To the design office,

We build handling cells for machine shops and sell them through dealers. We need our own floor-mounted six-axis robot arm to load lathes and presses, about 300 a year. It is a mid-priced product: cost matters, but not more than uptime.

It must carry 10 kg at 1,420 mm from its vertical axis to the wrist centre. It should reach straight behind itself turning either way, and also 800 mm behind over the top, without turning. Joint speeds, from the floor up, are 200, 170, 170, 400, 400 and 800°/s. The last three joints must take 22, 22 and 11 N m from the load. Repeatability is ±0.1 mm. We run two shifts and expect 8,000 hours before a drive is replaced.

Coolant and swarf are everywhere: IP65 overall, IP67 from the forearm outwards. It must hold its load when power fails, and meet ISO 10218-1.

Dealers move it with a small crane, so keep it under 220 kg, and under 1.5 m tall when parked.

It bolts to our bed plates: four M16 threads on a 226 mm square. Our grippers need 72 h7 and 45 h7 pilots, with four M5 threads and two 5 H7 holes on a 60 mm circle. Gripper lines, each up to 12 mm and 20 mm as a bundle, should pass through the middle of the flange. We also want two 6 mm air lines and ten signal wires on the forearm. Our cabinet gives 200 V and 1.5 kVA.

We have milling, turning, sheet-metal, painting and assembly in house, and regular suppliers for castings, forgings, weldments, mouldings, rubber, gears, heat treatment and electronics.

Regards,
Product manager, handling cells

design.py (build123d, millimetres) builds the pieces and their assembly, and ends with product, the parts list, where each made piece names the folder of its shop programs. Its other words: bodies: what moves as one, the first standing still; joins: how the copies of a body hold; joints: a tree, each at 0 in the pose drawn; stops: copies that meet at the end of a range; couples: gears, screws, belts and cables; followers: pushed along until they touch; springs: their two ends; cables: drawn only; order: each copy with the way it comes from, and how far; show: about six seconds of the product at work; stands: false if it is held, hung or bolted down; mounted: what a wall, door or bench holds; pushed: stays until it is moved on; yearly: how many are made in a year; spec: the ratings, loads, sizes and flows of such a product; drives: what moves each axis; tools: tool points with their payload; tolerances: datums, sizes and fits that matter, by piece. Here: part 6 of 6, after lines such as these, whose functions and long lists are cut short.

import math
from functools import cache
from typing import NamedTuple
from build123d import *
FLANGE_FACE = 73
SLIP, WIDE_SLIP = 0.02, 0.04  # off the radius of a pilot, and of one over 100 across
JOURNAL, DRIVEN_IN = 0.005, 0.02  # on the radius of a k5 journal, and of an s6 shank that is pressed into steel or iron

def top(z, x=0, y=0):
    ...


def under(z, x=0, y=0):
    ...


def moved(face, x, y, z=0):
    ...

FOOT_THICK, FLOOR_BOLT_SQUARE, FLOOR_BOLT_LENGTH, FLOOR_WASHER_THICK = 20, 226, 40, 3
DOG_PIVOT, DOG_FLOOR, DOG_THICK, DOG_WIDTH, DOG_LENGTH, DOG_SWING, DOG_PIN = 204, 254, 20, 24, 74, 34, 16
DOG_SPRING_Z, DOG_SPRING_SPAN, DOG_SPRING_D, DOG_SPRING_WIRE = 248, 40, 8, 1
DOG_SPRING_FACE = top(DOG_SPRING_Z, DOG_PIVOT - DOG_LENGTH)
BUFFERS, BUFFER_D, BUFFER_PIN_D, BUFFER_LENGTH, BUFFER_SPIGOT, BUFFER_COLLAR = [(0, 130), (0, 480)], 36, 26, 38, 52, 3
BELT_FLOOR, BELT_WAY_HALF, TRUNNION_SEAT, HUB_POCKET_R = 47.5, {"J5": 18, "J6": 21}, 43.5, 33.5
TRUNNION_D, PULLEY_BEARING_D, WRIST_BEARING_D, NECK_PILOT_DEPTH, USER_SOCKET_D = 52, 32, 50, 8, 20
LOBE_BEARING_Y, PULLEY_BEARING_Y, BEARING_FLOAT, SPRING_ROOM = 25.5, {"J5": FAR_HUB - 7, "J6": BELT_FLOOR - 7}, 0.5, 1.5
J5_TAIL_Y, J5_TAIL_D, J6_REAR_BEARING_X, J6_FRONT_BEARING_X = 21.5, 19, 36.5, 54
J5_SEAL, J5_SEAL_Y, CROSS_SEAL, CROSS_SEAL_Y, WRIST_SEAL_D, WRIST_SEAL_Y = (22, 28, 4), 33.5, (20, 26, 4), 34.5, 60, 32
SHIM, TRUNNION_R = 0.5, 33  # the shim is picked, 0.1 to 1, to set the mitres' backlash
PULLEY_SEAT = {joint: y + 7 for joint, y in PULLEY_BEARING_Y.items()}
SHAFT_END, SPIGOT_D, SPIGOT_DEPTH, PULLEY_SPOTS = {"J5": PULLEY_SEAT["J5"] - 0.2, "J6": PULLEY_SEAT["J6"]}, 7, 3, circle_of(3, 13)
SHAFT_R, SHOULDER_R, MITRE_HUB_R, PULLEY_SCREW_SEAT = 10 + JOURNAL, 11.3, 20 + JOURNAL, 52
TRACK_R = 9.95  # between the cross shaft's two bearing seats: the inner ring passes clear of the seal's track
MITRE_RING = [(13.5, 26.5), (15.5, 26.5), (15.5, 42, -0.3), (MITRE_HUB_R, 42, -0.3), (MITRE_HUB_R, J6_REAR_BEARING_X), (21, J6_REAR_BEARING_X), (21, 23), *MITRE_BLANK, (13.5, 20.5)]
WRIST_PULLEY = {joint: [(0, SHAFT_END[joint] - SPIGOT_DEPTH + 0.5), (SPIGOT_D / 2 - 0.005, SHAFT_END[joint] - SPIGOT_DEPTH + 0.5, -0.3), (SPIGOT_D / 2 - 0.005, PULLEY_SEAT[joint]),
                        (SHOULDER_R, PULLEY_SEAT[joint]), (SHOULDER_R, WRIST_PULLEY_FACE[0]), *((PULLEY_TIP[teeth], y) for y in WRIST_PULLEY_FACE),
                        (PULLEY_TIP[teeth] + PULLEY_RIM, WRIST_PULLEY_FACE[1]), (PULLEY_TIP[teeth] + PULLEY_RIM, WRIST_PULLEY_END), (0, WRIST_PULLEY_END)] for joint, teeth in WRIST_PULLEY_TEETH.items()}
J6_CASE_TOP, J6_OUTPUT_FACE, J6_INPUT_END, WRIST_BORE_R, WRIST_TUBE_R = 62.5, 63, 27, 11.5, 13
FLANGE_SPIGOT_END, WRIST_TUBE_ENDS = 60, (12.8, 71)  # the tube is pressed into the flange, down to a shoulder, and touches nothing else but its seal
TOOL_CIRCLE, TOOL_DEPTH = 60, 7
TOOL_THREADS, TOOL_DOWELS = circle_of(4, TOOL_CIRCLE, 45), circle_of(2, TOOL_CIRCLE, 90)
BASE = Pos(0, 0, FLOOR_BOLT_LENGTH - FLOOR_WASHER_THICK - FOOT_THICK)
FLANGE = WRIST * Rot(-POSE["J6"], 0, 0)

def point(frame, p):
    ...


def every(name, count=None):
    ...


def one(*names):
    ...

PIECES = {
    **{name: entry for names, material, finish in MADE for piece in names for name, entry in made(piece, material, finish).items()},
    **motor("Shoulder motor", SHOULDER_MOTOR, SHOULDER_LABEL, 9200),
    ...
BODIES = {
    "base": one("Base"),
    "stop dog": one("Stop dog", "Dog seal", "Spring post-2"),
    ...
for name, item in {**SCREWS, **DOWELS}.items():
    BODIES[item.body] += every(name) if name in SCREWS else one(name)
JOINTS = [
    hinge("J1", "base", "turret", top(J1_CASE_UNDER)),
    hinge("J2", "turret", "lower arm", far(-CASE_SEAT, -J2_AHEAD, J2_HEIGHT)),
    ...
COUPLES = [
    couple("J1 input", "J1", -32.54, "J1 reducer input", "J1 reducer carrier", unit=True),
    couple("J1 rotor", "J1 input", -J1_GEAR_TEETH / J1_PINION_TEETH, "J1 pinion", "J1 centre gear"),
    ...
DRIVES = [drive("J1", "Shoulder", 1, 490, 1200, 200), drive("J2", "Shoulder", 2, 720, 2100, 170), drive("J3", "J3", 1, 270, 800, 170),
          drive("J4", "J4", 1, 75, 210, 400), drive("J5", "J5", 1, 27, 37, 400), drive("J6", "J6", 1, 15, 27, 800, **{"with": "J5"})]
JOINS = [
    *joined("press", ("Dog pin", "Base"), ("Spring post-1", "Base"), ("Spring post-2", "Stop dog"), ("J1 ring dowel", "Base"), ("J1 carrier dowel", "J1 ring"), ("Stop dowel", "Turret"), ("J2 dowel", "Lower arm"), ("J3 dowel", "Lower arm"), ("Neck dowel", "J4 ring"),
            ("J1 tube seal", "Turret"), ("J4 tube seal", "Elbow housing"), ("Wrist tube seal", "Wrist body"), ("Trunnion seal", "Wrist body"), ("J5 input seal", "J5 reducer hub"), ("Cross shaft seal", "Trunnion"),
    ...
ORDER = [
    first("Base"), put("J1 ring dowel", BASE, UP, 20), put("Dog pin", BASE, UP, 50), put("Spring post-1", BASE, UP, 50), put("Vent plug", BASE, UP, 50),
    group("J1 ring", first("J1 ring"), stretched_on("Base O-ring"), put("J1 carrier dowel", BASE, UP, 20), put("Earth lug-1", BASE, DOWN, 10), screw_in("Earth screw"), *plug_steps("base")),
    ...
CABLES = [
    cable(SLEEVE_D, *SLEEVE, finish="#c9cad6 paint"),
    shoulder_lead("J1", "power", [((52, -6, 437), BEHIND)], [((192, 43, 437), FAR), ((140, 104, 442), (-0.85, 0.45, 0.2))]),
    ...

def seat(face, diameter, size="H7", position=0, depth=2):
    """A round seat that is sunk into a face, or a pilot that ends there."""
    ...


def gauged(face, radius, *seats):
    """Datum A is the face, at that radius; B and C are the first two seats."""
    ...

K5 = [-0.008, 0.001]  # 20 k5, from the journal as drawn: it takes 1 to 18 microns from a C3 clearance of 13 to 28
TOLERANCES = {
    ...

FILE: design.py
    "Trunnion": gauged(under(TRUNNION_SEAT + SHIM), TRUNNION_R - 1, seat(under(WRIST_SEAL_Y + 1), TRUNNION_D - 2 * SLIP, "h6"), seat(under(LOBE_BEARING_Y), 40, "js6", 0.03),
                       seat(under(LOBE_BEARING_Y), PULLEY_BEARING_D, "H6", 0.03), seat(top(BELT_FLOOR), PULLEY_BEARING_D, "H6", 0.03)),
    "Tool flange": gauged(under(J6_OUTPUT_FACE), 24, seat(top(FLANGE_FACE), 72, "h7"), *(seat(top(FLANGE_FACE, *spot), 5) for spot in TOOL_DOWELS), seat(top(FLANGE_FACE + 10), 45, "h7"),
                          seat(under(FLANGE_SPIGOT_END), 2 * (20 - SLIP), "h6", 0.03), seat(under(FLANGE_SPIGOT_END), 2 * WRIST_TUBE_R, position=0.03)),
    "Wrist tube": gauged(top(WRIST_TUBE_ENDS[1]), WRIST_BORE_R + 0.75, seat(top(WRIST_TUBE_ENDS[1]), 2 * (WRIST_TUBE_R + DRIVEN_IN), "js6")),
    "Buffer pin": gauged(under(-BUFFER_SPIGOT), 8, seat(under(-BUFFER_SPIGOT), BUFFER_PIN_D + 2 * DRIVEN_IN, "js6")),
    "J6 mitre shaft": gauged(top(LOBE_BEARING_Y), SHOULDER_R - 0.6, seat(top(SHAFT_END["J6"]), 2 * SHAFT_R, K5), seat(top(SHAFT_END["J6"]), SPIGOT_D, "H6", 0.02),
                             seat(under(LOBE_BEARING_Y), 2 * SHAFT_R, K5), {**seat(under(CROSS_SEAL_Y), 2 * TRACK_R, "h7"), "ra": 0.4}),
    "J6 mitre gear": gauged(top(J6_REAR_BEARING_X), MITRE_HUB_R + 0.5, seat(top(42), 2 * MITRE_HUB_R, "js5"), seat(top(42), 2 * MITRE_RING[1][0], "H6", 0.02)),
    **{f"{joint} wrist pulley": gauged(under(y), SHOULDER_R - 1, seat(under(WRIST_PULLEY[joint][0][1]), 2 * WRIST_PULLEY[joint][1][0], "h6", depth=1)) for joint, y in PULLEY_SEAT.items()},
}

product = {
    "name": "Six-axis industrial robot arm",
    "yearly": 300,
    "pieces": PIECES,
    "bodies": BODIES,
    "joins": JOINS,
    "joints": JOINTS,
    "couples": COUPLES,
    "followers": [{"joint": "stop dog", "between": one("Stop dog", "Stop sleeve"), "pushed": True}],
    "stops": [{"joint": "stop dog", "at": end, "between": one("Stop dog", "Base")} for end in (-DOG_SWING, DOG_SWING)],
    "springs": [{"copy": "Dog spring-1", "from": ["base", point(BASE, moved(DOG_SPRING_FACE, DOG_SPRING_SPAN, 0).origin)], "to": ["stop dog", point(BASE, DOG_SPRING_FACE.origin)]}],
    "drives": DRIVES,
    "tools": [{"on": "Tool flange-1", "at": point(FLANGE, (-FLANGE_FACE, 0, 0)), "payload_kg": 10}],
    "cables": CABLES,
    "order": ORDER,
    "tolerances": TOLERANCES,
    "show": [
        {"move": {"J1": 60, "J2": -50, "J3": 5, "J5": -45}, "seconds": 1.3},
        {"move": {"J2": -62, "J3": 2, "J5": -30, "J6": 90}, "seconds": 0.7},
        {"move": {"J1": 0, "J2": -10, "J3": 25, "J4": 90, "J5": 70, "J6": -120}, "seconds": 1.3},
        {"move": {"J1": -70, "J2": -52, "J3": 4, "J4": 180, "J5": 42, "J6": -300}, "seconds": 1.4},
        {"move": {"J1": 0, "J2": 0, "J3": 0, "J4": 0, "J5": 0, "J6": 0}, "seconds": 1.5},
    ],
    "stands": False,
    "mounted": ["Base-1", *every("Floor bolt", 4)],
    "spec": {"grams": 218000, "volts": 200, "watts": 1500, "ip": 65,  # 1.5 kVA at the cabinet; IP65 is the lesser rating, the upper arm and wrist have IP67
             "loads": [{"joint": joint, "newton_metres": torque} for joint, torque in (("J4", 22), ("J5", 22), ("J6", 11))],
             "mates": [["Tool flange-1", f"PCD {TOOL_CIRCLE}"], ["Base-1", f"holes {FLOOR_BOLT_SQUARE}"]]},
}
